## Background
A motor-learning laboratory studies how people pick up fast finger sequences. It needs a powered exoskeleton, worn on the back of the right hand, that taps each of the five fingertips down and lifts it again on command. Between commands the wearer moves the hand freely. The laboratory builds and maintains the units itself, ten a year, for use indoors at up to 30 °C.

## Goals
- Push each fingertip down with at least 0.5 N through a 5 mm tap, done within 30 ms.
- Lift it back with a 30 g payload at the fingertip.
- With the power off and the palm down, hold a finger back by no more than 1 N.
- With the power off, let all five fingertips curl together by 40 mm from straight.
- Let a camera at the side follow the fingers.

## Constraints
- Worn mass: 550 g at most.
- Neighbouring fingertips no more than 32 mm apart in use.
- Finger lengths vary by 15 mm between wearers. Fingers are 11 to 15 mm thick at the last joint, thumbs 17 to 19 mm.
- No more than 2 mm of anything under a finger, so that it can tap a table.
- Any one finger may push, pull or be knocked sideways with 10 N without breaking anything.
- Supply: 25 V, 174 W in all, from five fused, reversible channels on the bench. The cable leaves at the wrist on the little finger's side and ends in the bench's keyed ten-way plug, 3 mm pitch.
- Touchable surfaces stay under 65 °C in use. Should a channel stick on, the unit cuts itself off below 85 °C without the controller.
- The maker has a general laboratory workshop with machine tools, printers, sheet cutting, a sewing machine and an electronics bench, and buys from moulders, founders, sheet-metal shops and catalogues.

## Design

## What a tap asks
The hard part is not the 0.5 N but the rest: 5 mm in 30 ms, then no hold on the finger. Anything highly geared fails the second half. The structure is sized by the wearer: 10 N at a fingertip, about 96 mm from the root of its support, is 0.96 N m.

| Choice | Option | At the brief's limits | Verdict |
|---|---|---|---|
| Drive | Micro servo, 10 mm horn | 5 mm is 29°; at 0.1 s per 60° that takes 48 ms, and the gears hold the finger | out |
| | Air cylinder | a 40 mm curl needs over 40 mm of body above the nail; seals drag when vented | out |
| | Electromagnet acting on a magnet over the nail | no contact, both directions, no gearing | chosen |
| Guide | Telescope | 40 mm of travel from a 7.5 mm folded height needs at least six stages | out |
| | Parallelogram | keeps the magnet level while the fingertip turns | out |
| | Two folding links | folds flat, lets the tip turn | chosen |
| Base | Glove | 0.96 N m over a 20 mm patch is a 48 N couple on the skin | out |
| | Strapped shell, 80 mm long | about 40 N at the wrist, but spread over a 750 mm² liner | chosen |

## Coil against magnet
The coil is a bought pot electromagnet, 25 mm across and 20 high, 18 Ω. At 25 V it takes 1.39 A; five take 5 × 25²/18 = 174 W. Its housing is 29 mm wide. A 30 mm coil in the same walls would need 34 mm, more than the fingertip spacing allows. The magnet is an N52 block, 20 × 10 × 4 mm.

The folded guide keeps magnet and pole 9.5 mm apart; a tap ends at 14.5 mm. Estimates for the worst finger with a hot coil:
- **Push:** 1.8 N folded and 0.68 N at the end. Guide drag takes 0.13 N, which leaves 0.55 N.
- **Lift from there:** 0.99 N against 0.56 N of guide, payload and drag.
- **Time:** about 48 g moves under a mean of 1.1 N, so √(2 × 0.005 × 0.048/1.1) = 21 ms.

The force fades with the gap. This is a short-reach pulse drive, without a return spring; beyond the tap the finger moves by itself.

## A guide that folds under the coil
The upper pivot sits in a lug behind the coil, 4 mm above the housing's underside. Both links are bent by 65°, so their long legs lie flat below the housing. With 45° at the upper pivot and 90° at the knee the magnet drops 46 mm.

The upper link is 6 mm thick and carries two flanged bearings in each eye. At the upper pivot they stand 4.9 mm apart and bear 99 N × 4.9 mm = 0.485 N m of tilt. Felt thrust washers at the knee and lower pivot keep the guide from rattling.

## The nail's slope is set, then locked
The saddle has to match the slope of the nail, so its slider moves on an arc of 21 mm radius, 16° each way. If the arc stayed free, the loop of upper pivot, knee, lower pivot, arc and knuckle would have 5 − 3 = 2 freedoms, and the magnet could roll off the coil's axis. A dog-point screw in one of seven notches leaves 4 − 3 = 1, the finger's own. The price is that the slope has to be set for each wearer. Cross slide and saddle swivel stay free.

## Fitting it to a hand
Each module turns on a friction washer, and its coil slides and rolls with a 3 mm steel rod in a clamp.
- **Swivel:** 500 N from disc springs on a rubber-faced washer holds 0.6 × 500 × 4.2 mm = 1.26 N m. A sideways 10 N at the coil asks 10 × 102.5 mm = 1.03 N m.
- **Rod:** 10 N at full reach, 44 mm from the jaw, gives 442/2.65 = 167 MPa, low for hardened steel.
- **Clamp:** two 60° vees press the rod with 310 N. Four contact lines hold 4 × 310 × 0.25 × 1.5 mm = 0.47 N m, just under the upper pivot's rating, so a hard sideways knock should turn the rod first; the friction of 0.25 is still to be measured.
- **Reach:** 44 to 64 mm. Below 47 mm the upper link can meet the clamp, which leaves 17 mm.

The thumb's module stands on an outrigger that swings, with a slot for its block.

## Pieces and processes
At ten units a year nothing repays tooling. Solid pieces are printed, sheet pieces cut.

| Pieces | Material | Process and what it asks |
|---|---|---|
| Hand base, outrigger, root blocks, clamp cheeks, coil housings, carriers, saddles, knee caps, cross bars | PA12 | powder printing; rod, pin and insert seats reamed |
| Sliders | PA12 | powder printing; bearing seat milled to its lip |
| Arms 5 mm, upper links 6 mm, lower links 2.5 mm | clear acrylic | laser-cut, rounded windows; precise holes drilled or reamed |
| Liners and thrust washers | felt | laser-cut |
| Finger, thumb, palm and wrist straps, cover of the palm strap's tail | fabric: touch tape, hook and loop tape at the wrist, loop tape for the cover | hot-cut, one end sewn; the palm strap's short tail would turn its hooks to the hand, so the cover is sewn over them |
| Coils, magnets, rods, bearings, pins, springs, screws, inserts | steel, neodymium, brass | bought |

Clear sheet lets the camera see past arms and links; the housing still hides the nail from above.

## Leads and heat
A thermostat, 70 ± 5 °C, sits against each pot in series with its winding. If a channel sticks on, the bench fuse backs it up within 10 s. At a long-run mean of 1 W I expect about 28 K of rise. Each coil's leads meet a keyed connector tied to its arm, with enough length for full reach. All five pairs gather at the wrist corner in a spiral wrap and end in the ten-way plug.

## Assembly and service
1. Press the bearings into the links and the rods into the housings, bond magnets and coils, and pin each guide together.
2. Lay the rod in its vee and close the clamp on the bench.
3. Press the post inserts in from the skin's side, then screw the finished modules on from outside.
4. Tie the leads to the arms and plug them in, stick in the liners, thread and sew the straps, with the cover over the palm strap's tail, then wrap the cable and tie it down.
5. On the wearer, set the guides side by side, centre each coil and note each nail's slope; then take the fingers out and lock each arc from below.

One screw frees a finger's module from its post, once its connector is untied and unplugged. The knee caps pull off to open the knee.

## Check

| Target | Verdict |
|---|---|
| 0.5 N through 5 mm | to be tested; estimate 0.55 N |
| Tap in 30 ms | to be tested; estimate 21 ms |
| Lift 30 g | to be tested; 0.99 N against 0.56 N |
| Hold-back 1 N | missed if a finger bends first at its outer joints, which the folded guide blocks; otherwise to be tested, 0.61 N of magnet cling plus 0.13 N drag |
| 40 mm curl, all five | to be tested; 46 mm, with an estimated 2.3 mm between modules |
| Fingertips within 32 mm | missed; index and middle are about 35 mm apart with the guides folded, and come closer as the hand closes |
| Finger length 15 mm | missed; 17 mm usable, but the middle finger's working setting of 63.5 mm leaves only 0.5 mm for a longer one, and the little finger's of 51 mm only 4 mm for a shorter one |
| Finger and thumb thickness | met; straps draw down to 10 mm and let out to 17.5 and 22 mm |
| 2 mm under a finger | met, 1.65 mm even where the tape laps |
| 550 g | met, 452 g; a piece-by-piece sum gives up to 493 g |
| 25 V, 174 W, ten-way plug | voltage, plug and cable exit on the little finger's side met; 174 W only if no coil is under 18 Ω, so measure each and make up a low one with a series resistor |
| 65 °C; cut-off below 85 °C | to be tested; 58 °C; the thermostat opens by 75 °C, but a stuck channel's 35 W heats the pot by about 1.7 K/s, so it must follow within 5 s or be exchanged for a quicker one |
| 10 N at one finger | missed at the small bearings, by the estimate below; the rest to be tested |
| Camera view | to be tested |

Weak spots:
- If all five fingers push with 10 N at once, the blends at the posts' feet reach an estimated 41 MPa against 42 across the layers.
- A 10 N sideways knock can load the saddle's swivel and lower-pivot bearings to 1.2 to 1.8 times their static rating; they may then run rough.
- From the fully folded guide a curl has to start at the knuckle, by 10 to 15°; a finger that bends first at its outer joints is blocked, against the 1 N. This stays open: either the links' folded shape changes, or the laboratory, still to be asked, agrees to such a start.
- If the coils are fanned out for an open hand, they meet as it closes.

Still to be done; the model that follows has none of it yet, and all three hold up its release, as does the open point of how a curl starts:
1. Set the index module about 4 mm nearer the middle one at the fingertip, and work out again the gap between them as the hand closes. Its swivel alone, turned 3° further, would leave hardly 1 mm of the 5 between the two coil housings, so swivel, roll and reach have to be found together.
2. Give all five modules rods and coil leads 15 mm longer, for 64 + 15 = 79 mm of reach, and the posts stronger feet: the longer lever takes the 41 MPa there to 41 × 111/96 = 47, past the 42 they bear. A sideways 10 N then asks at most 10 × 117.5 mm = 1.18 N m of the swivel's 1.26, which is to be tested, as its friction is an estimate. Shorten the arms of little finger, thumb and index by 11, 7 and 4 mm, so that their settings of 51, 55 and 58 mm stay at 47 or more for fingers 15 mm shorter. The shorter arms, and the form of the feet close to the base's rim, have to be worked out.
3. Fit the saddle's swivel and the lower pivot with bearings of the upper pivot's size: 1.8 × 50 N = 90 N against 99 N. That is under a tenth to spare on an estimate, so the load has to be worked out again with the new slider. The slider grows with them, by 1.6 mm in height, so its arc and tunnel have to be worked out anew. At the lower pivot the wider bore leaves the felt 2.1 N mm of drag against 1.9 of weight, so the felt has to grow too.

design.py (build123d, millimetres) builds the pieces and their assembly, and ends with product, the parts list, where each made piece names the folder of its shop programs. Its other words: bodies: what moves as one, the first standing still; joins: how the copies of a body hold; joints: a tree, each at 0 in the pose drawn; holds_by: the pair that keeps a setting, or hand, or load; flexible: thin and springy; stops: copies that meet at the end of a range; cables: drawn only; order: each copy with the way it comes from, and how far; show: about six seconds of the product at work; stands: false if it is held, hung or bolted down; mounted: what a wall, door or bench holds; yearly: how many are made in a year; spec: the ratings, loads, sizes and flows of such a product; drives: what moves each axis; tools: tool points with their payload. Part 1 of 2:

FILE: design.py
"""Electromagnetic finger exoskeleton for the right hand: five equal modules on a strapped base."""
import math

from build123d import *


# Stock and standard parts
ARM_T, UPPER_T, LOWER_T, SHEET_SCATTER = 5, 6, 2.5, 0.15  # clear extruded acrylic, gauged; each is as thick as its sideways load asks
PLAY = 0.2
PRINT_PLAY = 0.3  # beside a printed face
LEAD_IN = 0.3
PRESS = 0.01  # a reamed hole under its bearing, or its knurled or grooved pin
PIN_D = 2
RIDGE, UPPER_KNURL_L, LOWER_KNURL_L = 0.04, 1.4, 1  # height and lengths of the pins' knurls; each ends inside its ear, clear of the bearing
M2_HOLE, M2_FLATS, M2_HEX, M2_NUT = 2.2, 4, 1.6, 2.2  # ISO 10511 M2, with a nylon insert
M3_HOLE, M3_FLATS, M3_HEX, M3_NUT = 3.2, 5.5, 2.4, 4  # ISO 10511 M3
M2_PRINTED, M3_PRINTED = 2.4, 3.4  # ISO 273 medium holes in the sintered pieces
M2_WASHER_D, M2_WASHER_T = 5, 0.3  # ISO 7089 M2
TRAP_PLAY, M2_TRAP, M3_TRAP = 0.1, 1.4, 1.5  # play and depths of the nut traps
BOND = 0.02  # play of a reamed seat that is bonded
EDGE = 0.6  # radius on the white pieces' edges
BEARING_D, BEARING_W, RACE_D = 5, 1.5, 3  # 682, 2 x 5 x 1.5, 50 N static
FLANGE_D, FLANGE_T = 6.1, 0.5  # F682, the same with a flange
PIVOT_D, PIVOT_W, PIVOT_FLANGE_D, PIVOT_FLANGE_T = 6, 2.3, 7.5, 0.6  # F692, 2 x 6 x 2.3, 99 N static
LINK_SEAT, PIVOT_SEAT = BEARING_D - PRESS, PIVOT_D - PRESS
BEARING_SEAT, DOWEL_SEAT = BEARING_D + BOND, PIN_D + 0.03
BALL_ROW_D, BALL_D = 4.2, 0.8
SHIM_T, RACE_BOSS = 0.3, 0.3  # shims and printed bosses bear on the inner rings only

# Thrust washers of soft wool felt (45 kPa at this squeeze, 0.3 of friction on acrylic) take up the end play of knee and lower pivot. They drag with 3.4 and 2.7 N mm,
# against 2.7 and 1.9 of weight: knee and carrier stay where the finger leaves them, and don't rattle under a pulse. The finger feels 0.13 N of it
FELT_SQUEEZE = 0.2
KNEE_FELT, LUG_FELT = (6, 9, 1), (2, 8, 2)  # bore, diameter, free thickness, gauged; flange and shim set the knee's gap, whatever the links' thickness

# Swivels: a screw from outside, three disc springs in series, a wide washer, the two faces with a friction washer between them, and a headed insert
FRICTION_D, OUTRIGGER_FRICTION_D, FRICTION_BORE, FRICTION_T, SPIGOT_H = 10, 12, 6.4, 1, 0.4
DISC_D, DISC_T, DISC_FITTED, DISC_LAND, DISCS = 7, 0.6, 0.76, 0.3, 3  # DIN 6796 M3, 0.85 high when free
WASHER_D, SLOT_WASHER_D, WASHER_T = 8, 9, 0.8  # NF E 25-514 M3 and ISO 7093 M3
POST_INSERT_D, POST_INSERT_L, POST_INSERT_HEAD = 4.5, 5, (7, 0.8)  # M3, pressed in from the skin's side, so that the screw pulls it onto its head
SPRING_STACK = WASHER_T + DISCS * DISC_FITTED
HEAD_BORE = 6.2  # passes the screw's head and its key

# Root block and arm: x runs toward the wrist, z up the swivel axis, from the block's foot
ROOT_W, ROOT_H, ROOT_FRONT, ROOT_BACK = 10.6, 21.5, -15.5, 6.5
ROOT_HEEL, ROOT_CREST, ROOT_FLOOR = 7.5, -4.5, 3.7
ROOT_WINDOW = [(-4.7, ROOT_FLOOR), (4.7, ROOT_FLOOR), (4.7, 6.1), (-4.7, 17.3)]
ROOT_HOLES = [(-11, 3.8), (-11, 17.7)]
ROOT_EYE, TIP_EYE, ARM_BAR = 3.2, 2.7, 2.4
ARM_CORNER, ARM_POINT = 2, 1.2  # the windows are rounded against cracks, most where they are stressed
FORK = ARM_T + SHEET_SCATTER + 0.25  # the screws close it on the arm
ROD_D, ROD_L, ROD_TILT, ROD_AT = 3, 50, 27, (-45.5, 18)

# Clamp: x along the rod, z from its axis
CLAMP_HOLES = [(0, -4.3), (-16.5, -9.5), (-16.5, 4)]
CHEEK_T, CHEEK_EYE, JAW_END, JAW_SLIT = 2.5, 3.3, -7.5, 0.8
# The rod wedges in a vee in each jaw. The top screw, on a washer at each end, is drawn to 220 N at each fitting and puts 310 N on the rod. That holds 0.47 N m of roll:
# 10 N sideways at the folded guide's fingertip, 5.7 N half open, 4.7 N wide open. A harder knock turns the rod before it hurts a bearing or the finger
JAW_VEE, JAW_FLOOR = 60, 1.8

# Coil and housing: from where the rod's axis meets the coil's
COIL_D, COIL_H, COIL_THREAD, COIL_THREAD_L = 25, 20, 4, 8
POT_BORE, POLE_D, WINDING_H = 22, 10, 16
HOUSING_W, HOUSING_R, HOUSING_TOP, HOUSING_BOTTOM = 29, 8, 5.5, -11.5
COIL_SEAT, COIL_FLOOR = COIL_D + PRINT_PLAY, 1
VENT_D = 2  # lets the air out under the coil
LUG_END, LUG_TOP, LUG_R, LUG_HEEL, LUG_BLEND = 24, 4.5, 1.5, 4, 0.6
LUG_W = 11.6  # its fork takes the upper pivot's two bearings
ROD_SEAT, ROD_KNURL = 14, 32  # the ridges on the rod's end carry the roll
UPPER_PIVOT = (19, -7.5)
LEAD_EXIT = (COIL_D / 2, 0, 7.6)
CUTOUT, CUTOUT_AT, CUTOUT_NOTCH = (2.4, 5.4, 13.5), 45, (1.2, 2.4)  # a thermostat against the pot, inside a rear corner, and the way out for its leads
REST_XS, REST_L = (-10, 6), 2  # ribs under the housing; the folded links lie between them and the carrier, and keep the magnet 9.5 off the pole

# Guide links
LINK_W, LINK_EYE, LINK_BEND = 7, 4.5, 65
UPPER_EYE = 4.7
UPPER_LEG, LOWER_LEG, SHORT_LEG = 34, 30.5, 8.8
CAP_D, CAP_T, CAP_EDGE, CAP_BORE = 8.6, 2.8, 1, PIN_D - 0.03
UPPER_PIN_L, KNEE_PIN_L, LOWER_PIN_L = 12, 18, 16
KNEE_STOP, LOWER_STOP = 125, 150  # degrees from folded; the knee's dead centre is at 154
STOP_PIN_D, STOP_PIN_L, STOP_PIN_HOLE, STOP_PIN_OUT, LINK_NOSE = 1.5, 12, 1.55, 5.5, 2  # across the lower links' noses

# Magnet carrier: from the lower pivot
CARRIER_W, CARRIER_FRONT, CARRIER_BACK, SKIRT_END = 16.5, -28.5, -5.4, -9.9
CARRIER_NOSE, SKIRT_TOE, SKIRT_HEEL, CARRIER_EDGE = 2.5, 2, 2, 1.2  # radii
EAR_R, EAR_BOTTOM, EAR_BOSS = 4, -6.5, 0.2
MAGNET, MAGNET_X, MAGNET_ROOF = (20, 10, 4), -16.8, 1  # magnetised through its thickness, north up on every finger
TUNNEL_W, MOUTH_TOP, MOUTH_R, MOUTH_EDGE = 9.5, -4.2, 3, 0.8  # the arched opening in the front
ARC_R, ARC_TOP, ARC_SWING, ARC_SLOT = 21, -5, 16, 1.7
SKIRT_RELIEF = (18.4, 17.4)  # radii about the arc's centre at a skirt's inner and outer face: the saddle swings under them

# Slider, from the arc; its flat cross bar runs in the skirts' slits and keeps it square to them
CROSS_BAR = (3.6, 19.5, 1.4)
SLIDER_L, SLIDER_W, SLIDER_TOP, SLIDER_EDGE = 14, 7.3, 2, 0.8
SWIVEL_TOP, LIP_T, LIP_BORE = -1.6, 0.8, 4.1  # two bearings lie between this lip and the cross bar

# The arc is set to the nail's slope at the fitting, and locked, so that the carrier can't rock on the finger: the dog point of a set screw in the slider
# stands in one of a row of notches in the carrier's vault. The notches run across the finger, and leave the cross slide free
LOCK_D, LOCK_PITCH, LOCK_L, LOCK_DOG, LOCK_KEY = 2, 0.4, 5, (1, 1.2), (0.9, 1.7)  # ISO 4028 M2 x 5: the dog's diameter and length, the socket's flats and depth
LOCK_X, LOCK_CATCH, LOCK_TURNS = 4.7, 1, 4  # behind the slider's middle; how far the dog stands in its notch, and the turns that free it
LOCK_PILOT = 1.7  # the screw forms its own thread, and the nylon's grip keeps it from turning
NOTCHES, LOCK_WAY = 7, 10  # over the arc's whole swing; screw and key pass a slot in the saddle within so many degrees of its twist

# Saddle, from its crown: rounds are (y, z, radius)
SADDLE_L, SADDLE_R, SADDLE_T, SADDLE_BACK_R = 17.4, 8, 3, 18
SADDLE_RAIL, SADDLE_LUG = (9.9, -3.2, 1.5), (7.4, -5, 1.8)
SADDLE_WEB, SADDLE_EDGE, SADDLE_SET_BACK, SADDLE_TOE = 1.1, 1, 0.5, 4  # the arch's ends lie behind the beads'; its hollow runs out so many degrees above the lugs
SADDLE_BAR, SADDLE_BAR_R, SADDLE_DISH = (7.3, -3.1), 0.9, 1  # the strap's bar lies inside the rail, and the slider's foot in a dish
# The saddle hangs on the head of an insert, and a screw clamps the two inner rings on the insert's end: a pull passes through heads and lip, not through glue
INSERT_D, INSERT_L, INSERT_HEAD, INSERT_KNURL = 3, 3, (5, 0.5), 24
SADDLE_SCREW_L, SADDLE_SCREW_HEAD, CROSS_RECESS = 6, (3, 0.6), (2, 0.4)  # JCIS 10-70 M2, class 1

# Straps: a bar with a negative radius has its tape folded back on the side away from the skin
FINGER_BAND, PALM_BAND, WRIST_BAND = (6, 0.8), (14, 1), (12, 1.5)  # width, thickness
FINGER_LOOP, THUMB_LOOP = (14.5, 7.5), (19, 9.4)  # depth and radius as worn; the free end draws them down to a depth of 10, or lets them out by 3
FINGER_TAIL, FINGER_LAP = 2.5, (60, 1)  # the sewn end; degrees and length of the free end's lap
RIB_PITCH, RIB_DEPTH = 0.9, 0.1
SEAM_GAP, TAIL_ANGLE = 0.05, 45
EYE_R, BAR_W, STRAP_SLOT = 2.6, 4, 3
PALM_PLANE = Plane(Pos(21, 0, -19) * Rot(0, 0, -18.5) * Rot(0, 15, 0) * Plane.YZ.location)  # behind the little finger's screw; the tape runs without a twist
WRIST_PLANE = Plane(Pos(63.5, 0, -11) * Rot(0, -27, 0) * Plane.YZ.location)
PALM_BARS, PALM_ROUNDS = [(-35, -0.2), (43, -3)], [(-22, -11, 9), (33.5, -14, 8)]
PALM_TAIL, PALM_LAP, PALM_SLANT = 6, 22, 45  # the free end is cut on the slant, so many degrees
WRIST_BARS, WRIST_ROUNDS = [(-23, -2.8), (29, -2.8)], [(-7, -29, 22), (9, -32, 19)]
WRIST_TAIL, WRIST_LAP_END = 10, (-23, -48)
BAR_FACING = [135, 32, 138, 41]  # degrees of the shell's normal at each bar, in the strap's plane

# Hand base: x toward the wrist, y toward the little finger, z out of the back of the hand
BASE_T, BASE_EDGE, SLOT_EDGE = 4, 1.5, 1
BASE_ARCHES = [(-12, 4, -8, 56), (10, 4, -1.5, 55), (30, 5, 0, 48), (48, 4, -1.5, 38), (63, 3, 0, 36), (80, 3, 7, 41)]  # x, middle, crown, radius
BASE_FRONT = [(-2.5, -33), (1, -22), (-0.5, -10), (-2.5, 1), (0.5, 12), (4.5, 22), (7.5, 34), (11, 45), (20, 49), (25, 47.6)]
BASE_BACK = [(75.5, 25), (74.5, 12), (74.5, -6), (77, -21), (74, -29), (62, -31), (51, -32.3), (42, -33.6), (33, -36), (22, -40), (11, -42.5), (1, -40)]
POST_D, PAD_D, PAD_LEAN, PAD_PITCH, PAD_H = 10, 13, 10, -25, 18
POST_BLENDS = (2, 2.5, 1.5, 1)  # at the posts' feet, from index to little finger; on the rim they run round its edge
PADS = {"index": (0, -23, -3), "middle": (-2, 0, 0.5), "ring": (6, 21, -1), "little": (13.5, 39, -6)}
THUMB_PAD, THUMB_LEAN, THUMB_PITCH = (50.3, -32.1, -20.8), 73, 13
BOSS_H, BOSS_GRIP, THUMB_PAD_H = 8, 3.3, 6
LAND, LAND_AT, LAND_TURN = (7, 11, 3.3), (68, 17, -1), (-22.5, -16, 0)  # where the tether is tied down

# Two liners of felt cross the skin's side, and cover the inserts; they are cut flat, and give to the shell as they are stuck in
LINER_W, LINER_T = 12, 2
KNUCKLE_LINER, KNUCKLE_LINER_R, LINER_BOW, LINER_SWING = Pos(8, 11.6, -7.9) * Rot(-8.5, -12.5, -14), 52, 130, 14.5
WRIST_LINER, WRIST_LINER_R, WRIST_LINER_L = Pos(48.6, -3.8, -7.1) * Rot(13.5, 2.5, 0), 32.7, 65

# Thumb outrigger: x along it, from its boss
OUTRIGGER_W, OUTRIGGER_T, OUTRIGGER_FLAT, OUTRIGGER_R, OUTRIGGER_BEND, OUTRIGGER_TAIL = 11, 5.5, 21, 10, 30, 16
OUTRIGGER_SLOT, OUTRIGGER_JOG = (13.5, 17.5), -6.5
THUMB_SEAT = FRICTION_T + OUTRIGGER_T + WASHER_T  # of the nut, under the thumb's block

# Leads
CONNECTOR_D, COIL_PLUG_L, SOCKET_L = 3, 6, 7
NOSE_D, NOSE_L, NOSE_FLAT = 2.2, 2.5, 0.7  # keys the plug
TIE_AT, TIE_TRAVEL, TIE_ON_SOCKET = 19.5, 6.5, 2  # along the top of the arm at full reach; the tie slides back as the rod goes in
TIE_W, TIE_T, TIE_DEPTH, TIE_HEAD = 2.5, 0.9, 5.6, (4, 2.6, 4)
WRAP_D, WRAP_T, WRAP_PITCH, WRAP_TURNS = 5.4, 0.7, 6, 5  # spiral wrap of the tether
PLUG, PLUG_PITCH = (14, 15.85, 8.3), 3  # Micro-Fit 3.0, ten ways

HAND = Pos(0, 0, 115) * Rot(-63, 14, 74)
OUTRIGGER_SWING, THUMB_ALONG = -60, 13.5
POSE = {  # swivel, reach, roll, upper, knee, lower, the arc's notch from the middle one, twist
    "index": (5, 59.5, 27, 7, 3, 1, -1, -8),
    "middle": (-8.5, 63.5, 11, 1, 0, 2, 1, 0),
    "ring": (-25.5, 62, -12, 3, 2, 0, 1, -2),
    "little": (-46, 47, -33, 7, 8, 0, 1, 6),
    "thumb": (100, 52.5, -29, 5, 3, 1, 0, 7),
}
# The settings for work: swivel, reach, roll. The four guides run side by side, so that the hand closes with its fingertips about 28 apart; fanned, they would meet
WORK = {"index": (-9, 58, -4), "middle": (-17, 63.5, -6), "ring": (-23, 63, -6), "little": (-33, 51, -5), "thumb": (103, 55, -20)}


def step(point, length, angle):
    return point[0] + length * math.cos(math.radians(angle)), point[1] + length * math.sin(math.radians(angle))


def on_rod(along, above):
    """A point of the clamp, in the arm's plane."""
    return step(step(ROD_AT, along, ROD_TILT), above, ROD_TILT + 90)


def tangent(a, b):
    """Heading and length of the straight from one round (x, y, radius) to the next; a negative radius is passed clockwise."""
    dx, dy, dr = (q - p for p, q in zip(a, b))
    length = math.sqrt(dx * dx + dy * dy - dr * dr)
    return math.degrees(math.atan2(dy, dx) - math.atan2(dr, length)), length


TIP_HOLES = [on_rod(*hole) for hole in CLAMP_HOLES[:2]]
ARM_EYES = [(*ROOT_HOLES[0], ROOT_EYE), (*ROOT_HOLES[1], ROOT_EYE), *[(*hole, TIP_EYE) for hole in TIP_HOLES]]
ARM_SLOPE = tangent(*ARM_EYES[1:3])[0] % 180
UPPER_ELBOW = step((0, 0), SHORT_LEG, 180 + LINK_BEND)
KNEE = step(UPPER_ELBOW, UPPER_LEG, 180)
LOWER_ELBOW = (LOWER_LEG, 0)
LOWER_PIVOT = step(LOWER_ELBOW, SHORT_LEG, -LINK_BEND)
STOP_PIN_AT = step((0, 0), STOP_PIN_OUT, KNEE_STOP + math.degrees(math.asin((LINK_W + STOP_PIN_D) / 2 / STOP_PIN_OUT)))
PIVOT_PAIR_W, PAIR_W = UPPER_T + 2 * PIVOT_FLANGE_T, UPPER_T + 2 * FLANGE_T  # over the two bearings in each eye of the upper link
LOWER_LINK_Y = PAIR_W / 2 + SHIM_T  # the lower links' inner faces
LINK_STACK = 2 * (LOWER_LINK_Y + LOWER_T)
REST_H = HOUSING_BOTTOM - (UPPER_PIVOT[1] + KNEE[1] + LINK_W / 2)
CARRIER_TOP = -LOWER_PIVOT[1] - LINK_W / 2  # the folded links lie on it
CARRIER_LUG_Y, EAR_Y = LOWER_LINK_Y - LUG_FELT[2] * (1 - FELT_SQUEEZE), LINK_STACK / 2 + FLANGE_T + EAR_BOSS
MAGNET_AT = (MAGNET_X, CARRIER_TOP - MAGNET_ROOF - MAGNET[2] / 2)
COIL_BOTTOM = HOUSING_BOTTOM + COIL_FLOOR
ARC_CENTRE = (MAGNET_X, ARC_TOP - ARC_R)
VAULT_R, SIDE_PLAY = ARC_R + SLIDER_TOP + PLAY, (TUNNEL_W - SLIDER_W) / 2  # a push seats the vault on the slider's dome
NOTCH_STEP = 2 * ARC_SWING / (NOTCHES - 1)
LOCK_TIP = math.sqrt(VAULT_R ** 2 - LOCK_X ** 2) + LOCK_CATCH - ARC_R  # over the cross bar
SWIVEL_BOTTOM = SWIVEL_TOP - 2 * BEARING_W
SLIDER_BOTTOM = SWIVEL_BOTTOM - LIP_T
SADDLE_CROWN = SLIDER_BOTTOM - PRINT_PLAY + SADDLE_DISH
LOCK_OUT = math.ceil((LOCK_TIP - SADDLE_CROWN - PRINT_PLAY) / LOCK_PITCH)  # turns until the screw is out of the slider
INSERT_TOP = SWIVEL_BOTTOM - SADDLE_CROWN  # over the saddle's crown
CLAMP_W = ARM_T + 2 * CHEEK_T
LEAST_REACH, MOST_REACH = LUG_END + CHEEK_EYE - CLAMP_HOLES[1][0], ROD_SEAT + ROD_L


def outline_round(rounds):
    """The face inside a taut line about these rounds, taken anticlockwise."""
    headings = [tangent(a, b)[0] for a, b in zip(rounds, rounds[1:] + rounds[:1])]
    with BuildSketch() as sketch:
        with BuildLine():
            for k, (x, y, r) in enumerate(rounds):
                following = rounds[(k + 1) % len(rounds)]
                CenterArc((x, y), r, headings[k - 1] - 90, (headings[k] - headings[k - 1]) % 360)
                Line(step((x, y), r, headings[k] - 90), step(following, following[2], headings[k] - 90))
        make_face()
    return sketch.sketch


def hexagon(flats):
    with BuildSketch() as sketch:
        RegularPolygon(flats / 2, 6, major_radius=False, rotation=30)
    return sketch.sketch


def curved_slot(centre, radius, middle, swing, width):
    """A slot along an arc, so many degrees to each side of its middle."""
    ends = (middle - swing, middle + swing)
    with BuildSketch() as slot:
        with Locations(centre):
            Circle(radius + width / 2)
            Circle(radius - width / 2, mode=Mode.SUBTRACT)
        Polygon(centre, *[step(centre, 2 * radius, end) for end in ends], align=None, mode=Mode.INTERSECT)
        with Locations(*[step(centre, radius, end) for end in ends]):
            Circle(width / 2)
    return slot.sketch


def at(point, y=0):
    return Pos(point[0], y, point[1])


NEAR, FAR = Rot(90, 0, 0), Rot(-90, 0, 0)  # a part's z toward the thumb's side, or away from it


def upright(thick):
    """Stands a sheet piece in the middle plane."""
    return Pos(0, thick / 2, 0) * NEAR


def across(y):
    """A side plane at y; it faces the thumb's side."""
    return Plane.XZ.offset(-y)


def mouths(part, diameter):
    """The round edges of that diameter."""
    return [e for e in part.edges().filter_by(GeomType.CIRCLE) if abs(2 * e.radius - diameter) < 0.005]


def spigot():
    """Centres a friction washer under z = 0, and stays clear of the other face."""
    with BuildPart() as pilot:
        Cylinder((FRICTION_BORE - PLAY) / 2, SPIGOT_H, align=(Align.CENTER, Align.CENTER, Align.MAX))
    return pilot.part


def race_boss(height=RACE_BOSS):
    with BuildPart() as boss:
        Cone(RACE_D / 2 + RACE_BOSS, RACE_D / 2, height, align=(Align.CENTER, Align.CENTER, Align.MIN))
    return boss.part


def rest_rib():
    """Stands on z = 0, across all three links."""
    with BuildPart() as rib:
        Box(REST_L, LINK_STACK, REST_H, align=(Align.CENTER, Align.CENTER, Align.MIN))
        fillet(rib.edges().group_by(Axis.Z)[-1], LEAD_IN)
    return rib.part




def make_root_block():
    with BuildPart() as block:
        with BuildSketch(Plane.XZ) as side:
            Polygon((ROOT_FRONT, 0), (ROOT_BACK, 0), (ROOT_BACK, ROOT_HEEL), (ROOT_CREST, ROOT_H), (ROOT_FRONT, ROOT_H), align=None)
            fillet(side.vertices().group_by(Axis.Y)[-1], 3)
            fillet([v for v in side.vertices() if v.Y < ROOT_HEEL + 0.1], 1.5)
        extrude(amount=ROOT_W / 2, both=True)
        fillet(block.faces().filter_by(Axis.Y).edges(), EDGE)
        with BuildSketch(Plane.XZ) as window:
            Polygon(*ROOT_WINDOW, align=None)
            fillet(window.vertices(), EDGE)
            with Locations(*ROOT_HOLES):
                Circle(M3_PRINTED / 2)
        extrude(amount=ROOT_W, both=True, mode=Mode.SUBTRACT)
        with Locations((ROOT_HOLES[0][0] + ROOT_EYE + 0.1, 0, 0)):  # fork for the arm
            Box(ROOT_H, FORK, 3 * ROOT_H, align=(Align.MAX, Align.CENTER, Align.CENTER), mode=Mode.SUBTRACT)
        chamfer([e for e in block.edges().filter_by(Axis.Z).group_by(Axis.X)[0] if abs(e.center().Y) < FORK], LEAD_IN)
        add(spigot())
        Cylinder(M3_PRINTED / 2, 3 * ROOT_H, mode=Mode.SUBTRACT)
        with Locations((0, 0, ROOT_FLOOR + WASHER_T)):  # the swivel's screw goes in, and is reached, through the sloping back
            Cylinder(HEAD_BORE / 2, ROOT_H, align=(Align.CENTER, Align.CENTER, Align.MIN), mode=Mode.SUBTRACT)
        with BuildSketch(across(ROOT_W / 2)):
            with Locations(*ROOT_HOLES):
                add(hexagon(M3_FLATS + TRAP_PLAY), rotation=30)
        extrude(amount=M3_TRAP, mode=Mode.SUBTRACT)
    return block.part


ARM_HOLES = [*[(hole, M3_HOLE) for hole in ROOT_HOLES], *[(hole, M2_HOLE) for hole in TIP_HOLES]]


def make_arm():
    low, high = ROOT_HOLES
    apex, tip = TIP_HOLES
    with BuildPart() as arm:
        with BuildSketch():
            add(outline_round(ARM_EYES))
        extrude(amount=ARM_T)
        for corners in ((apex, low, high), (low, apex, tip)):
            with BuildSketch() as window:
                Polygon(*corners, align=None)
                offset(amount=-ARM_BAR, kind=Kind.INTERSECTION)
                fillet(window.vertices().sort_by_distance(corners[0])[1:], ARM_CORNER)
                fillet(window.vertices().sort_by_distance(corners[0])[0], ARM_POINT)
            extrude(amount=ARM_T, mode=Mode.SUBTRACT)
        for centre, d in ARM_HOLES:
            with Locations(centre):
                Hole(d / 2)
    return arm.part


def clamp_half(side):
    """A cheek with a vee for the rod; side 1 has the traps for the two nuts that hold it on the arm."""
    apex, tip, top = CLAMP_HOLES
    plan = outline_round([(*hole, CHEEK_EYE) for hole in (apex, top, tip)])
    with BuildPart() as half:
        with BuildSketch(across(side * ARM_T / 2)):
            add(plan)
        extrude(amount=-side * CHEEK_T)
        fillet(half.faces().sort_by(Axis.Y)[-1 if side > 0 else 0].edges(), 0.5)
        with BuildSketch(across(side * ARM_T / 2)):  # the jaw, a wedge on the arm's tip
            add(plan)
            with Locations((JAW_END, 0)):
                Rectangle(ROD_L, ROD_L, align=(Align.MAX, Align.CENTER), mode=Mode.INTERSECT)
            flank = tangent((*tip, 0), (*apex, 0))[0]
            with Locations(Location(step(tip, TIP_EYE + PLAY, flank + 90), flank)):
                Rectangle(ROD_L, ROD_L, align=(Align.CENTER, Align.MAX), mode=Mode.SUBTRACT)
        extrude(amount=side * (ARM_T - JAW_SLIT) / 2)
        with BuildSketch(Plane.YZ.offset(JAW_END)):
            half_vee = math.radians(JAW_VEE / 2)
            mouth = ROD_D / 2 / math.cos(half_vee)
            floor = mouth - JAW_FLOOR * math.tan(half_vee)
            Polygon((0, mouth), (-JAW_FLOOR, floor), (-JAW_FLOOR, -floor), (0, -mouth), (JAW_FLOOR, -floor), (JAW_FLOOR, floor), align=None)
        extrude(amount=-ROD_L, mode=Mode.SUBTRACT)
        with Locations(Plane.YZ.offset(tip[0] - CHEEK_EYE)):
            Cone(JAW_FLOOR + 2 * LEAD_IN, JAW_FLOOR - 2 * LEAD_IN, 4 * LEAD_IN, align=(Align.CENTER, Align.CENTER, Align.MIN), mode=Mode.SUBTRACT)
        with BuildSketch(Plane.XZ):
            with Locations(*CLAMP_HOLES):
                Circle(M2_PRINTED / 2)
        extrude(amount=CLAMP_W, both=True, mode=Mode.SUBTRACT)
        if side > 0:
            with BuildSketch(across(CLAMP_W / 2)):
                with Locations(apex, tip):
                    add(hexagon(M2_FLATS + TRAP_PLAY))
            extrude(amount=M2_TRAP, mode=Mode.SUBTRACT)
    return half.part


def make_screw_cheek():
    return clamp_half(-1)


def make_nut_cheek():
    return clamp_half(1)


def make_coil_housing():
    with BuildPart() as housing:
        with BuildSketch(Plane.XY.offset(HOUSING_BOTTOM)):
            RectangleRounded(HOUSING_W, HOUSING_W, HOUSING_R)
        extrude(amount=HOUSING_TOP - HOUSING_BOTTOM)
        fillet(housing.faces().filter_by(Axis.Z).edges(), 0.8)
        with BuildPart() as lug:
            with BuildSketch(Plane.XZ) as side:
                with Locations((COIL_D / 2, HOUSING_BOTTOM)):
                    Rectangle(LUG_END - COIL_D / 2, LUG_TOP - HOUSING_BOTTOM, align=Align.MIN)
                fillet(side.vertices().group_by(Axis.Y)[0].sort_by(Axis.X)[-1], LUG_HEEL)
                fillet(side.vertices().group_by(Axis.Y)[-1].sort_by(Axis.X)[-1], LUG_R)
            extrude(amount=LUG_W / 2, both=True)
            fillet([e for e in lug.faces().filter_by(Axis.Y).edges() if e.center().X > HOUSING_W / 2], EDGE)
        with BuildSketch(Plane.XY.offset(HOUSING_BOTTOM + 0.8)):  # the lug blends into the wall
            with Locations((HOUSING_W / 2, 0)):
                Rectangle(LUG_BLEND, LUG_W + 2 * LUG_BLEND, align=(Align.MIN, Align.CENTER))
            with Locations(*[(HOUSING_W / 2 + LUG_BLEND, side * (LUG_W / 2 + LUG_BLEND)) for side in (-1, 1)]):
                Circle(LUG_BLEND, mode=Mode.SUBTRACT)
        extrude(amount=LUG_TOP - EDGE - HOUSING_BOTTOM - 0.8)
        with Locations(*[Pos(x, 0, HOUSING_BOTTOM) * Rot(180, 0, 0) for x in REST_XS]):
            add(rest_rib())
        with Locations((0, 0, COIL_BOTTOM)):
            Cylinder(COIL_SEAT / 2, COIL_H, align=(Align.CENTER, Align.CENTER, Align.MIN), mode=Mode.SUBTRACT)
        Cylinder(VENT_D / 2, 2 * COIL_H, mode=Mode.SUBTRACT)
        with BuildSketch(Plane.XZ):  # fork for the upper link
            with Locations(UPPER_PIVOT):
                Circle(UPPER_EYE + PRINT_PLAY)
                with Locations((0, UPPER_EYE + PRINT_PLAY)):
                    Rectangle(LUG_END, LUG_END, align=(Align.MIN, Align.MAX))
            with Locations(Location(step(UPPER_PIVOT, LINK_W / 2 + 2 * PLAY, LINK_BEND + 90), LINK_BEND + 180)):
                Rectangle(LUG_END, LUG_END, align=Align.MIN)
        fork = PIVOT_PAIR_W / 2 + PLAY + RACE_BOSS
        extrude(amount=fork, both=True, mode=Mode.SUBTRACT)
        with Locations(at(UPPER_PIVOT, fork) * NEAR, at(UPPER_PIVOT, -fork) * FAR):
            add(race_boss())
        with BuildSketch(Plane.XZ):
            with Locations(UPPER_PIVOT):
                Circle((PIN_D - PRESS) / 2)
        extrude(amount=LUG_W, both=True, mode=Mode.SUBTRACT)
        with BuildSketch(Plane.YZ.offset(ROD_SEAT)):
            Circle((ROD_D - PRESS) / 2)
        extrude(amount=LUG_END, mode=Mode.SUBTRACT)
        chamfer([max(mouths(housing, COIL_SEAT), key=lambda e: e.center().Z), max(mouths(housing, ROD_D - PRESS), key=lambda e: e.center().X),
                 *[e for e in mouths(housing, PIN_D - PRESS) if abs(e.center().Y) > fork]], LEAD_IN)
        with Locations(Rot(0, 0, CUTOUT_AT) * Pos(COIL_D / 2 - 1, 0, COIL_BOTTOM)):
            Box(1 + CUTOUT[0] + PLAY, CUTOUT[1] + 2 * PLAY, CUTOUT[2] + PRINT_PLAY, align=(Align.MIN, Align.CENTER, Align.MIN), mode=Mode.SUBTRACT)
            Box(1 + CUTOUT_NOTCH[0], CUTOUT_NOTCH[1], COIL_H, align=(Align.MIN, Align.CENTER, Align.MIN), mode=Mode.SUBTRACT)
    return housing.part


def link_outline(start, elbow, end, eye=LINK_EYE, nose=None):
    with BuildSketch() as sketch:
        for a, b in ((start, elbow), (elbow, end)):
            SlotCenterPoint(((a[0] + b[0]) / 2, (a[1] + b[1]) / 2), b, LINK_W)
        for centre, radius in ((start, eye), (end, LINK_EYE)):
            with Locations(centre):
                Circle(radius)
        if nose:
            add(outline_round([(*start, LINK_EYE), (*nose, LINK_NOSE)]))
    return sketch.sketch


UPPER_HOLES = [((0, 0), PIVOT_SEAT), (KNEE, LINK_SEAT)]
LOWER_HOLES = [((0, 0), DOWEL_SEAT), (LOWER_PIVOT, LINK_SEAT)]
LINK_MOUTH = 0.15


def link(outline, thick, holes):
    with BuildPart() as plate:
        extrude(outline, amount=thick, dir=(0, 0, 1))
        with BuildSketch():
            for centre, d in holes:
                with Locations(centre):
                    Circle(d / 2)
        extrude(amount=thick, mode=Mode.SUBTRACT)
        chamfer([e for face in plate.faces().filter_by(Axis.Z) for wire in face.inner_wires() for e in wire.edges()], LINK_MOUTH)
    return plate.part


def make_upper_link():
    return link(link_outline((0, 0), UPPER_ELBOW, KNEE, UPPER_EYE), UPPER_T, UPPER_HOLES)


def make_lower_link():
    return link(link_outline((0, 0), LOWER_ELBOW, LOWER_PIVOT, nose=STOP_PIN_AT), LOWER_T, [*LOWER_HOLES, (STOP_PIN_AT, STOP_PIN_HOLE)])


def make_knee_cap():
    with BuildPart() as cap:
        with BuildSketch():
            Circle(CAP_D / 2)
            Circle(CAP_BORE / 2, mode=Mode.SUBTRACT)
        extrude(amount=CAP_T)
        fillet(max(mouths(cap, CAP_D), key=lambda e: e.center().Z), CAP_EDGE)
        chamfer(mouths(cap, CAP_BORE), LEAD_IN)
    return cap.part


def make_knee_felt():
    return washer(*KNEE_FELT)


def make_lug_felt():
    return washer(*LUG_FELT)


def about_arc(section, swing):
    """Sweeps a section (y, radius) about the arc's centre, so many degrees to each side."""
    with BuildPart() as swept:
        with BuildSketch(Plane(Rot(0, -swing, 0) * Plane.YZ.location)):
            add(section)
        revolve(axis=Axis.Y, revolution_arc=2 * swing)
    return swept.part


def make_magnet_carrier():
    open_leg = 180 - LINK_BEND - LOWER_STOP
    bar_swing = ARC_SWING + math.degrees((CROSS_BAR[0] - ARC_SLOT) / 2 / ARC_R)
    with BuildSketch() as vault:  # the slider's way between the skirts
        with Locations((0, VAULT_R)):
            Rectangle(TUNNEL_W, ARC_R / 2, align=(Align.CENTER, Align.MAX))
        fillet(vault.vertices().group_by(Axis.Y)[-1], SLIDER_EDGE)
    with BuildSketch() as relief:
        inner, outer = SKIRT_RELIEF
        Polygon((0, inner / 2), (CARRIER_W, inner / 2), (CARRIER_W / 2, outer), (TUNNEL_W / 2, inner), (0, inner), align=None)
        mirror(about=Plane.YZ)
    with BuildPart() as carrier:
        with BuildSketch(Plane.XZ) as side:
            Polygon((CARRIER_FRONT, SKIRT_END), (CARRIER_BACK, SKIRT_END), (CARRIER_BACK, EAR_BOTTOM), (EAR_R, EAR_BOTTOM), (EAR_R, EAR_R - PLAY),
                    (CARRIER_BACK, CARRIER_TOP), (CARRIER_FRONT, CARRIER_TOP), align=None)
            for corner, radius in (((CARRIER_FRONT, CARRIER_TOP), CARRIER_NOSE), ((CARRIER_FRONT, SKIRT_END), SKIRT_TOE), ((CARRIER_BACK, SKIRT_END), SKIRT_HEEL), ((CARRIER_BACK, EAR_BOTTOM), 1),
                                   ((EAR_R, EAR_BOTTOM), EAR_R), ((EAR_R, EAR_R), EAR_R), ((CARRIER_BACK, CARRIER_TOP), 2 * EAR_R)):
                fillet(side.vertices().sort_by_distance(corner)[0], radius)
        extrude(amount=CARRIER_W / 2, both=True)
        fillet(carrier.faces().filter_by(Axis.Y).edges(), CARRIER_EDGE)
        with BuildSketch(Plane.YZ.offset(MAGNET_X)) as mouth:
            with Locations((0, MOUTH_TOP)):
                Rectangle(TUNNEL_W, CARRIER_W, align=(Align.CENTER, Align.MAX))
            fillet(mouth.vertices().group_by(Axis.Y)[-1], MOUTH_R)
        extrude(amount=CARRIER_FRONT, mode=Mode.SUBTRACT)
        fillet([e for e in carrier.faces().sort_by(Axis.X)[0].edges() if abs(e.center().Y) < TUNNEL_W / 2 + PLAY and e.center().Z < 0], MOUTH_EDGE)
        with BuildSketch(Plane.YZ.offset(MAGNET_X)):
            with Locations((0, EAR_BOTTOM)):
                Rectangle(TUNNEL_W, CARRIER_W, align=(Align.CENTER, Align.MAX))
        extrude(amount=-CARRIER_FRONT, mode=Mode.SUBTRACT)
        with Locations(at(ARC_CENTRE)):
            add([about_arc(vault.sketch, ARC_SWING + math.degrees(SLIDER_L / 2 / ARC_R)), about_arc(relief.sketch, 60)], mode=Mode.SUBTRACT)
        with BuildSketch(Plane.XZ):  # notches for the lock screw's dog
            with Locations(ARC_CENTRE):
                with PolarLocations(0, NOTCHES, -ARC_SWING, NOTCHES * NOTCH_STEP):
                    with Locations((LOCK_X, ARC_R + LOCK_TIP + PLAY)):
                        Rectangle(LOCK_DOG[0] + PRINT_PLAY, 2 * LOCK_CATCH, align=(Align.CENTER, Align.MAX))
        extrude(amount=LOCK_DOG[0] / 2 + SIDE_PLAY + PRINT_PLAY, both=True, mode=Mode.SUBTRACT)
        with BuildSketch(across(EAR_Y), across(-CARRIER_LUG_Y)):  # a slot for each lower link; its floor stops the open link
            with Locations((CARRIER_BACK, 0)):
                Rectangle(CARRIER_W, CARRIER_W * 2, align=(Align.MIN, Align.CENTER))
            with Locations(Location(step((0, 0), LINK_W / 2, open_leg - 90), open_leg)):
                Rectangle(CARRIER_W * 2, CARRIER_W * 2, align=(Align.CENTER, Align.MAX), mode=Mode.SUBTRACT)
            Circle(LINK_EYE + 2 * PLAY)
            with Locations(Location(step((0, 0), LINK_W / 2 + 2 * PLAY, 270 - LINK_BEND), 180 - LINK_BEND)):
                Rectangle(SHORT_LEG, LINK_W, align=(Align.MIN, Align.MAX))
        extrude(amount=EAR_Y - CARRIER_LUG_Y, mode=Mode.SUBTRACT)
        with Locations(Pos(0, EAR_Y, 0) * NEAR, Pos(0, -EAR_Y, 0) * FAR):
            add(race_boss(EAR_BOSS))
        with BuildSketch(Plane.XZ):
            add(curved_slot(ARC_CENTRE, ARC_R, 90, bar_swing, ARC_SLOT))
            Circle((PIN_D - PRESS) / 2)
        extrude(amount=CARRIER_W, both=True, mode=Mode.SUBTRACT)
        with BuildSketch(across(-MAGNET[1] / 2)):
            with Locations(MAGNET_AT):
                RectangleRounded(MAGNET[0] + PRINT_PLAY, MAGNET[2] + PRINT_PLAY, EDGE)
        extrude(amount=-CARRIER_W, mode=Mode.SUBTRACT)
        with Locations(at(MAGNET_AT, CARRIER_W / 2 - EDGE) * Pos((MAGNET[0] + PRINT_PLAY) / 2, 0, 0)):  # the pocket's roof ends before it thins to an edge
            Box(2 * MAGNET[0], CARRIER_W, MAGNET[2], align=(Align.MAX, Align.MIN, Align.MIN), mode=Mode.SUBTRACT)
        chamfer([e for e in mouths(carrier, PIN_D - PRESS) if abs(e.center().Y) > CARRIER_W / 2 - 0.1], LEAD_IN)
    return carrier.part


def make_cross_bar():
    width, length, thick = CROSS_BAR
    with BuildPart() as bar:
        with BuildSketch(Plane.XZ):
            SlotOverall(width, thick)
        extrude(amount=length / 2, both=True)
        fillet(bar.faces().filter_by(Axis.Y).edges(), LEAD_IN)
    return bar.part


def make_slider():
    """A round-ended post, domed to the arc, on a round foot."""
    width, _, thick = CROSS_BAR
    with BuildPart() as slider:
        with BuildSketch(Plane.XY.offset(SADDLE_CROWN + PRINT_PLAY)):
            SlotOverall(SLIDER_L, SLIDER_W)
        extrude(amount=SLIDER_L)
        with Locations(Pos(0, 0, -ARC_R) * NEAR):
            Cylinder(ARC_R + SLIDER_TOP, SLIDER_L, mode=Mode.INTERSECT)
        fillet(slider.faces().sort_by(Axis.Z)[-1].edges(), SLIDER_EDGE)
        with BuildSketch(Plane.XY.offset(SLIDER_BOTTOM)):
            Circle(SLIDER_W / 2 - PLAY / 2)
        extrude(amount=SADDLE_DISH)
        with BuildSketch(Plane.XZ):
            SlotOverall(width + PLAY, thick + PLAY)
        extrude(amount=SLIDER_W, both=True, mode=Mode.SUBTRACT)
        with Locations((0, 0, SLIDER_TOP)):
            CounterBoreHole(LIP_BORE / 2, BEARING_SEAT / 2, SLIDER_TOP - SWIVEL_BOTTOM)
            Cone(BEARING_SEAT / 2 - LEAD_IN, BEARING_SEAT / 2 + 2 * LEAD_IN, 3 * LEAD_IN, mode=Mode.SUBTRACT)
        with Locations((LOCK_X, 0, SLIDER_TOP)):
            Hole(LOCK_PILOT / 2)
    return slider.part


def bead(radius, start, end):
    """A round bar along x, with ball ends."""
    with BuildPart() as bar:
        with BuildSketch():
            SlotCenterPoint(((start + end) / 2, 0), (end - radius, 0), 2 * radius)
            split(bisect_by=Plane.XZ)
        revolve(axis=Axis.X)
    return bar.part

def make_saddle():
    """An arch with a beaded rail along each side, and a round lug at each corner; the strap passes between the lugs."""
    (y, z), (width, thick) = SADDLE_BAR, FINGER_BAND
    eye, slot = SADDLE_BAR_R + thick + PRINT_PLAY, width + 1
    finger, back = (0, -SADDLE_R - SADDLE_T), (0, -SADDLE_BACK_R, SADDLE_BACK_R)
    rail, lug = [(*centre, SADDLE_WEB) for *centre, _ in (SADDLE_RAIL, SADDLE_LUG)]
    toe = step(finger, SADDLE_R, math.degrees(math.atan2(lug[1] - finger[1], lug[0])) + SADDLE_TOE)
    under, over = tangent(lug, rail)[0] - 90, tangent(rail, back)[0] - 90
    with BuildPart() as saddle:
        with BuildSketch(Plane.YZ):
            with BuildLine():
                arch = RadiusArc((0, -SADDLE_T), toe, SADDLE_R)
                foot = TangentArc(toe, step(lug, SADDLE_WEB, under), tangent=arch % 1)
                Line(foot @ 1, step(rail, SADDLE_WEB, under))
                tip = CenterArc(rail[:2], SADDLE_WEB, under, (over - under) % 360)
                wing = Line(tip @ 1, step(back, SADDLE_BACK_R, over))
                RadiusArc((0, 0), wing @ 1, SADDLE_BACK_R)
                mirror(about=Plane.YZ)
            make_face()
        extrude(amount=SADDLE_L / 2 - SADDLE_SET_BACK, both=True)
        fillet(saddle.faces().filter_by(Axis.X).edges(), SADDLE_EDGE)
        for across_at, height, radius in (SADDLE_RAIL, SADDLE_LUG):
            with Locations((0, across_at, height), (0, -across_at, height)):
                add(bead(radius, -SADDLE_L / 2, SADDLE_L / 2))
        with BuildSketch(Plane.YZ):  # a slot round each bar, which widens downward
            Polygon((y - eye, 0), (y - eye, z - SADDLE_R), (y + 2 * eye, z - SADDLE_R), (y + eye, z), (y + eye, 0), align=None)
            with Locations((y, z)):
                Circle(SADDLE_BAR_R - SEAM_GAP, mode=Mode.SUBTRACT)
            mirror(about=Plane.YZ)
        extrude(amount=slot / 2, both=True, mode=Mode.SUBTRACT)
        Cylinder(SLIDER_W / 2 + PRINT_PLAY, 2 * SADDLE_DISH, mode=Mode.SUBTRACT)
        Hole((INSERT_D - PRESS) / 2)
        with BuildSketch():  # the lock screw's way in, whichever way round the saddle is fitted
            add([curved_slot((0, 0), LOCK_X, end, LOCK_WAY, LOCK_D + PRINT_PLAY) for end in (0, 180)])
        extrude(amount=-SADDLE_R, mode=Mode.SUBTRACT)
        with Locations((0, 0, INSERT_TOP - INSERT_L + INSERT_HEAD[1])):  # the insert's head lies sunk in the skin's side
            Cylinder(INSERT_HEAD[0] / 2 + PLAY, SADDLE_T, align=(Align.CENTER, Align.CENTER, Align.MAX), mode=Mode.SUBTRACT)
    return saddle.part


def band_path(rounds, thick, tails, lap=None):
    """A strap's middle line about its rounds: start, heading, and runs of (straight, radius, angle). An end with a tail goes round its bar and is sewn back.
    With a lap, (degrees, length), the last end is free: it follows the last round back, and hooks on the tape there."""
    straights = [tangent(a, b) for a, b in zip(rounds, rounds[1:])]
    runs = [(length, r[2], (after - heading) % 360) for (heading, length), (after, _), r in zip(straights, straights[1:], rounds[1:])]
    runs.append((straights[-1][1], 0, 0))
    heading = straights[0][0]
    start = step(rounds[0], rounds[0][2], heading - 90)
    sin, cos = math.sin(math.radians(TAIL_ANGLE)), math.cos(math.radians(TAIL_ANGLE))
    slant = lambda r: (2 * r * cos - thick - SEAM_GAP) / sin
    eye = lambda r: 2 * r * sin + slant(r) * cos
    if tails[0]:
        r, hand = abs(rounds[0][2]), math.copysign(1, rounds[0][2])
        runs = [(tails[0], r, -hand * TAIL_ANGLE), (slant(r), r, hand * (180 + TAIL_ANGLE)), *runs]
        start, heading = step(step(start, tails[0] + eye(r), heading), hand * (thick + SEAM_GAP), heading + 90), heading + 180
    if tails[1] or lap:
        r, hand, last = abs(rounds[-1][2]), math.copysign(1, rounds[-1][2]), runs[-1][0]
        end = [(last - eye(r), rounds[-2][2] + thick + SEAM_GAP, -(lap[0] or runs[-2][2])), (lap[1], 0, 0)] if lap else [(tails[1], 0, 0)]
        runs[-1:] = [(last, r, hand * (180 + TAIL_ANGLE)), (slant(r), r, -hand * TAIL_ANGLE), *end]
    return start, heading, runs


def band(path, size, grooves=()):
    (start, heading, runs), (width, thick) = path, size
    with BuildPart() as strap:
        with BuildSketch():
            with BuildLine():
                ends = []
                for side in (thick / 2, -thick / 2):
                    at, way = step(start, side, heading + 90), heading
                    ends.append(at)
                    for length, radius, angle in runs:
                        Line(at, at := step(at, length, way))
                        if angle:
                            left = math.copysign(1, angle)
                            centre = step(at, radius - left * side, way + left * 90)
                            CenterArc(centre, radius - left * side, way - left * 90, angle)
                            way += angle
                            at = step(centre, radius - left * side, way - left * 90)
                    ends.append(at)
                Line(ends[0], ends[2])
                Line(ends[1], ends[3])
            make_face()
            if grooves:
                with Locations(*grooves):
                    Circle(2 * RIB_DEPTH, mode=Mode.SUBTRACT)
        extrude(amount=width / 2, both=True)
    return strap.part


def finger_path(loop):
    (y, z), (depth, radius), half = SADDLE_BAR, loop, FINGER_BAND[1] / 2
    rounds = [(-y, z, -SADDLE_BAR_R - half), (0, radius - depth - SADDLE_T, radius + half), (y, z, -SADDLE_BAR_R - half)]
    return band_path(rounds, FINGER_BAND[1], (FINGER_TAIL, 0), FINGER_LAP)


def ribbed_band(loop):
    """Ribs run across the outer face: round the finger as far as the lap, and on over the lap."""
    path, (depth, radius), thick = finger_path(loop), loop, FINGER_BAND[1]
    wrap, centre = path[2][2][2], (0, radius - depth - SADDLE_T)
    lap_end, pitch = 270 + wrap / 2 - FINGER_LAP[0], math.degrees(RIB_PITCH / radius)
    under = [step(centre, radius + thick + RIB_DEPTH, lap_end - (k + 2) * pitch) for k in range(int((wrap - FINGER_LAP[0]) / pitch) - 4)]
    over = [step(centre, radius + 2 * thick + SEAM_GAP + RIB_DEPTH, lap_end + (k + 0.5) * pitch) for k in range(int(FINGER_LAP[0] / pitch))]
    return band(path, FINGER_BAND, under + over)


def path_end(path):
    """Where a strap's middle line ends, and its heading there."""
    point, heading, runs = path
    for length, radius, angle in runs:
        left = math.copysign(90, angle)
        point = step(step(step(point, length, heading), radius, heading + left), radius, heading + angle - left)
        heading += angle
    return point, heading


def grown(rounds, by):
    return [(x, y, r + by) for x, y, r in rounds]


PALM_EYE, WRIST_EYE = EYE_R + PALM_BAND[1] / 2, EYE_R + WRIST_BAND[1] / 2
PALM_SLANT_L = PALM_BAND[0] * math.tan(math.radians(PALM_SLANT))
PALM_PATH = band_path([(*PALM_BARS[0], PALM_EYE), *PALM_ROUNDS, (*PALM_BARS[1], -PALM_EYE)], PALM_BAND[1], (PALM_TAIL, 0), (None, PALM_LAP))
WRIST_PATH = band_path([(*WRIST_BARS[0], -WRIST_EYE), WRIST_ROUNDS[0], (WRIST_ROUNDS[1][0], WRIST_ROUNDS[1][1] - WRIST_ROUNDS[1][2], 0)], WRIST_BAND[1], (WRIST_TAIL, 0))
LAP_PATH = band_path([(*WRIST_LAP_END, 0), *grown(WRIST_ROUNDS, WRIST_BAND[1]), (*WRIST_BARS[1], WRIST_EYE)], WRIST_BAND[1], (0, WRIST_TAIL))


def make_finger_strap():
    return ribbed_band(FINGER_LOOP)


def make_thumb_strap():
    return ribbed_band(THUMB_LOOP)


def make_palm_strap():
    (width, thick), (end, heading) = PALM_BAND, path_end(PALM_PATH)
    with BuildPart() as strap:
        add(band(PALM_PATH, PALM_BAND))
        with BuildSketch(Plane(Location(end, heading) * Plane.XZ.location)):
            Polygon((0, width / 2), (-PALM_SLANT_L, width / 2), (0, -width / 2), align=None)
        extrude(amount=(thick + SEAM_GAP) / 2, both=True, mode=Mode.SUBTRACT)
    return strap.part


def make_palm_strap_cover():
    """Loop tape over the hooks that the sewn tail turns to the hand, as far as the bar."""
    (start, heading, runs), aside = PALM_PATH, PALM_BAND[1] + SEAM_GAP
    return band((step(start, aside, heading - 90), heading, [(PALM_TAIL, PALM_EYE - aside, -TAIL_ANGLE), (runs[1][0], 0, 0)]), PALM_BAND)


def make_wrist_strap():
    return band(WRIST_PATH, WRIST_BAND)


def make_wrist_strap_lap():
    return band(LAP_PATH, WRIST_BAND)


PAD_PLACES = {name: Pos(*at) * Rot(PAD_LEAN, 0, 0) * Rot(0, PAD_PITCH, 0) for name, at in PADS.items()}
THUMB_PLACE = Pos(*THUMB_PAD) * Rot(THUMB_LEAN, 0, 0) * Rot(0, THUMB_PITCH, 0)
POST_TOPS = [*[pad * Pos(0, 0, -FRICTION_T) for pad in PAD_PLACES.values()], THUMB_PLACE]
LAND_PLACE = Pos(*LAND_AT) * Rot(*LAND_TURN)
ANCHORS = [(plane.location * Pos(*bar) * Rot(0, 0, facing) * Plane.YZ.location, width)  # x uphill or down, y along the bar, z out of the shell
           for (plane, bar, width), facing in zip([(PALM_PLANE, bar, PALM_BAND[0]) for bar in PALM_BARS] + [(WRIST_PLANE, bar, WRIST_BAND[0]) for bar in WRIST_BARS], BAR_FACING)]


def arches(under=0):
    """The arcs across the back of the hand, so far under the base's top."""
    return [Edge.make_circle(r - under, Plane((x, y, z - r), (0, 1, 0), (1, 0, 0)), 4, 176) for x, y, z, r in BASE_ARCHES]


def finger_post():
    """Hangs under z = 0."""
    with BuildPart() as post:
        Cylinder(POST_D / 2, PAD_H, align=(Align.CENTER, Align.CENTER, Align.MAX))
        fillet(post.faces().sort_by(Axis.Z)[-1].edges(), LEAD_IN)
    return post.part


def make_hand_base():
    """Each strap has a bar between two slots on the thumb's side; on the little finger's side the rim beyond one slot is its bar."""
    back = Shell.make_loft([Wire([arc]) for arc in arches()]).face()
    rim = [tuple(back.closest_points((place * Pos(-BAR_W / 2, along * width / 2, 0)).position)[0])[:2] for place, width in ANCHORS[1::2] for along in (-1, 0, 1)]
    with BuildSketch(Plane.XY.offset(-60)) as plan:
        with BuildLine():
            Spline(*BASE_FRONT, *rim, *BASE_BACK, periodic=True)
        make_face()
    with BuildPart() as slots:
        for k, (place, width) in enumerate(ANCHORS):
            with BuildSketch(Plane(place)):
                with Locations(*[(side * (BAR_W + STRAP_SLOT) / 2, 0) for side in ((1,) if k % 2 else (-1, 1))]):
                    SlotCenterToCenter(width - 0.5, STRAP_SLOT, rotation=90)
            extrude(amount=2 * BASE_T)
    top = (back & Solid.extrude(plan.sketch.face(), (0, 0, 80))).face().cut(slots.part).face()
    hand = Solid.make_loft([Wire([arc, Edge.make_line(arc @ 1, arc @ 0)]) for arc in arches(BASE_T - EDGE)])
    posts = [place * finger_post() for place in POST_TOPS[:len(PADS)]]
    with BuildPart() as base:
        add(Solid.thicken(top, -BASE_T * math.copysign(1, top.normal_at().Z)))
        fillet([e for face in base.faces().sort_by(SortBy.AREA)[-2:] for slot in face.inner_wires() for e in slot.edges()], SLOT_EDGE)
        fillet([e for face in base.faces().sort_by(SortBy.AREA)[-2:] for e in face.outer_wire().edges()], BASE_EDGE)
        with BuildPart():
            add(posts)
            with BuildPart(THUMB_PLACE) as thumb_pad:
                Cylinder(PAD_D / 2, THUMB_PAD_H, align=(Align.CENTER, Align.CENTER, Align.MAX))
                fillet(thumb_pad.edges().filter_by(GeomType.CIRCLE), (PAD_D - OUTRIGGER_FRICTION_D) / 2)
            add(hand, mode=Mode.SUBTRACT)
        for post_top, radius in zip(POST_TOPS, POST_BLENDS):
            fillet(base.edges().filter_by(GeomType.BSPLINE).sort_by_distance((post_top * Pos(POST_D / 2, 0, 0)).position)[0], radius)
        with BuildPart(LAND_PLACE) as land:
            Box(*LAND, align=(Align.CENTER, Align.CENTER, Align.MAX))
            fillet(land.edges(), EDGE)
        with BuildSketch(Plane(LAND_PLACE * Plane.YZ.location)):  # the tether's tie goes round a bar, and lies sunk on the skin's side
            Rectangle(WRAP_D + 2 * TIE_T + 4 * PRINT_PLAY, 4 * BASE_T)
            Rectangle(WRAP_D, 2 * LAND[2], mode=Mode.SUBTRACT)
        extrude(amount=TIE_W / 2 + PRINT_PLAY, both=True, mode=Mode.SUBTRACT)
        for place, depth in zip(POST_TOPS, [PAD_H] * len(PADS) + [THUMB_PAD_H]):  # inserts and screws end below the skin's face
            with Locations(place * Pos(0, 0, POST_INSERT_HEAD[1] - POST_INSERT_L)):
                Cylinder((POST_INSERT_D - PRESS) / 2, 2 * POST_INSERT_L, mode=Mode.SUBTRACT)
                Cylinder((POST_INSERT_HEAD[0] + PRINT_PLAY) / 2, depth, align=(Align.CENTER, Align.CENTER, Align.MAX), mode=Mode.SUBTRACT)
    return base.part


def knuckle_liner_blank():
    return curved_slot((LINER_BOW, 0), LINER_BOW, 180, LINER_SWING, LINER_W).face()


def wrist_liner_blank():
    with BuildSketch() as blank:
        SlotOverall(WRIST_LINER_L, LINER_W, rotation=90)
    return blank.face()


def arched(blank, radius):
    """A felt whose middle lies on an arch about x, with its crown at the origin."""
    outer = radius + LINER_T / 2
    arch = Face.extrude(Edge.make_circle(outer, Plane((-2 * LINER_W, 0, -radius), (0, 1, 0), (1, 0, 0)), 0, 180), (4 * LINER_W, 0, 0))
    with BuildSketch(Plane.XY.offset(-radius)) as plan:
        with BuildLine():
            for edge in blank.edges():
                Spline(*[(p.X, outer * math.sin(p.Y / radius)) for p in edge.positions([k / 12 for k in range(13)])])
        make_face()
    top = (arch & Solid.extrude(plan.sketch.face(), (0, 0, 2 * radius))).face()
    with BuildPart() as liner:
        thicken(top, LINER_T, normal_override=(0, 0, -1))
    return liner.part


def make_knuckle_liner():
    return arched(knuckle_liner_blank(), KNUCKLE_LINER_R)


def make_wrist_liner():
    return arched(wrist_liner_blank(), WRIST_LINER_R)


def make_thumb_outrigger():
    knuckle = Pos(OUTRIGGER_FLAT, OUTRIGGER_JOG, -OUTRIGGER_R)
    tail = Plane(knuckle * Rot(0, OUTRIGGER_BEND, 0) * Pos(0, 0, OUTRIGGER_R))
    run = OUTRIGGER_TAIL - OUTRIGGER_W / 2
    with BuildPart() as outrigger:
        with BuildSketch():
            with BuildLine():
                FilletPolyline((0, 0), (OUTRIGGER_SLOT[0], OUTRIGGER_JOG), (OUTRIGGER_FLAT, OUTRIGGER_JOG), radius=OUTRIGGER_W)
            trace(line_width=OUTRIGGER_W)
        extrude(amount=OUTRIGGER_T, dir=(0, 0, 1))
        revolve(outrigger.faces().sort_by(Axis.X)[-1], Axis(knuckle.position, (0, 1, 0)), OUTRIGGER_BEND)
        with BuildSketch(tail):
            Rectangle(run, OUTRIGGER_W, align=(Align.MIN, Align.CENTER))
            with Locations((run, 0)):
                Circle(OUTRIGGER_W / 2)
        extrude(amount=OUTRIGGER_T)
        fillet([e for e in outrigger.edges() if abs(e.length - OUTRIGGER_T) > 0.01 and abs(e.length - OUTRIGGER_W) > 0.01], 0.8)
        Cylinder(PAD_D / 2, BOSS_H, align=(Align.CENTER, Align.CENTER, Align.MIN))
        fillet(outrigger.edges().sort_by(Axis.Z)[-1], 1.2)
        add(spigot())
        with Locations((0, 0, BOSS_H)):
            CounterBoreHole(M3_PRINTED / 2, WASHER_D / 2 + PLAY, BOSS_H - BOSS_GRIP)
        with BuildSketch():
            with Locations((sum(OUTRIGGER_SLOT) / 2, OUTRIGGER_JOG)):
                SlotCenterToCenter(OUTRIGGER_SLOT[1] - OUTRIGGER_SLOT[0], M3_PRINTED)
        with BuildSketch(tail):
            with Locations((run / 2, 0)):
                SlotCenterToCenter(run, M3_PRINTED)
        extrude(amount=BOSS_H, both=True, mode=Mode.SUBTRACT)
    return outrigger.part


# Bought parts


def make_electromagnet():
    with BuildPart() as pot:
        with Locations((0, 0, COIL_BOTTOM)):
            Cylinder(COIL_D / 2, COIL_H, align=(Align.CENTER, Align.CENTER, Align.MIN))
        chamfer(pot.edges().filter_by(GeomType.CIRCLE), LEAD_IN)
        with BuildSketch(Plane.XY.offset(COIL_BOTTOM)):
            Circle(POT_BORE / 2)
            Circle(POLE_D / 2, mode=Mode.SUBTRACT)
        extrude(amount=WINDING_H, mode=Mode.SUBTRACT)
        with Locations((0, 0, COIL_BOTTOM + COIL_H)):
            Hole(COIL_THREAD / 2, COIL_THREAD_L)
    return pot.part


def make_winding():
    with BuildPart() as winding:
        with BuildSketch(Plane.XY.offset(COIL_BOTTOM + LEAD_IN)):
            Circle(POT_BORE / 2)
            Circle(POLE_D / 2, mode=Mode.SUBTRACT)
        extrude(amount=WINDING_H - LEAD_IN)
    return winding.part


def make_magnet():
    with BuildPart() as magnet:
        Box(*MAGNET)
        chamfer(magnet.edges(), LEAD_IN)
    return magnet.part


def inner_race(width):
    """The inner ring with its row of balls."""
    with BuildPart() as race:
        Cylinder(RACE_D / 2, width)
        Cylinder(BALL_ROW_D / 2, BALL_D)
        Hole(PIN_D / 2)
    return race.part


def outer_race(d, width, flange_d=0, flange_t=0):
    with BuildPart() as race:
        Cylinder(d / 2, width)
        if flange_d:
            with Locations((0, 0, (width - flange_t) / 2)):
                Cylinder(flange_d / 2, flange_t)
        Hole(RACE_D / 2 + SEAM_GAP)
        Cylinder(BALL_ROW_D / 2 + 0.02, BALL_D + 0.04, mode=Mode.SUBTRACT)
    return race.part


def make_thermal_cutout():
    with BuildPart() as case:
        Box(*CUTOUT, align=(Align.MIN, Align.CENTER, Align.MIN))
        fillet(case.edges().filter_by(Axis.Z), EDGE)
    return case.part
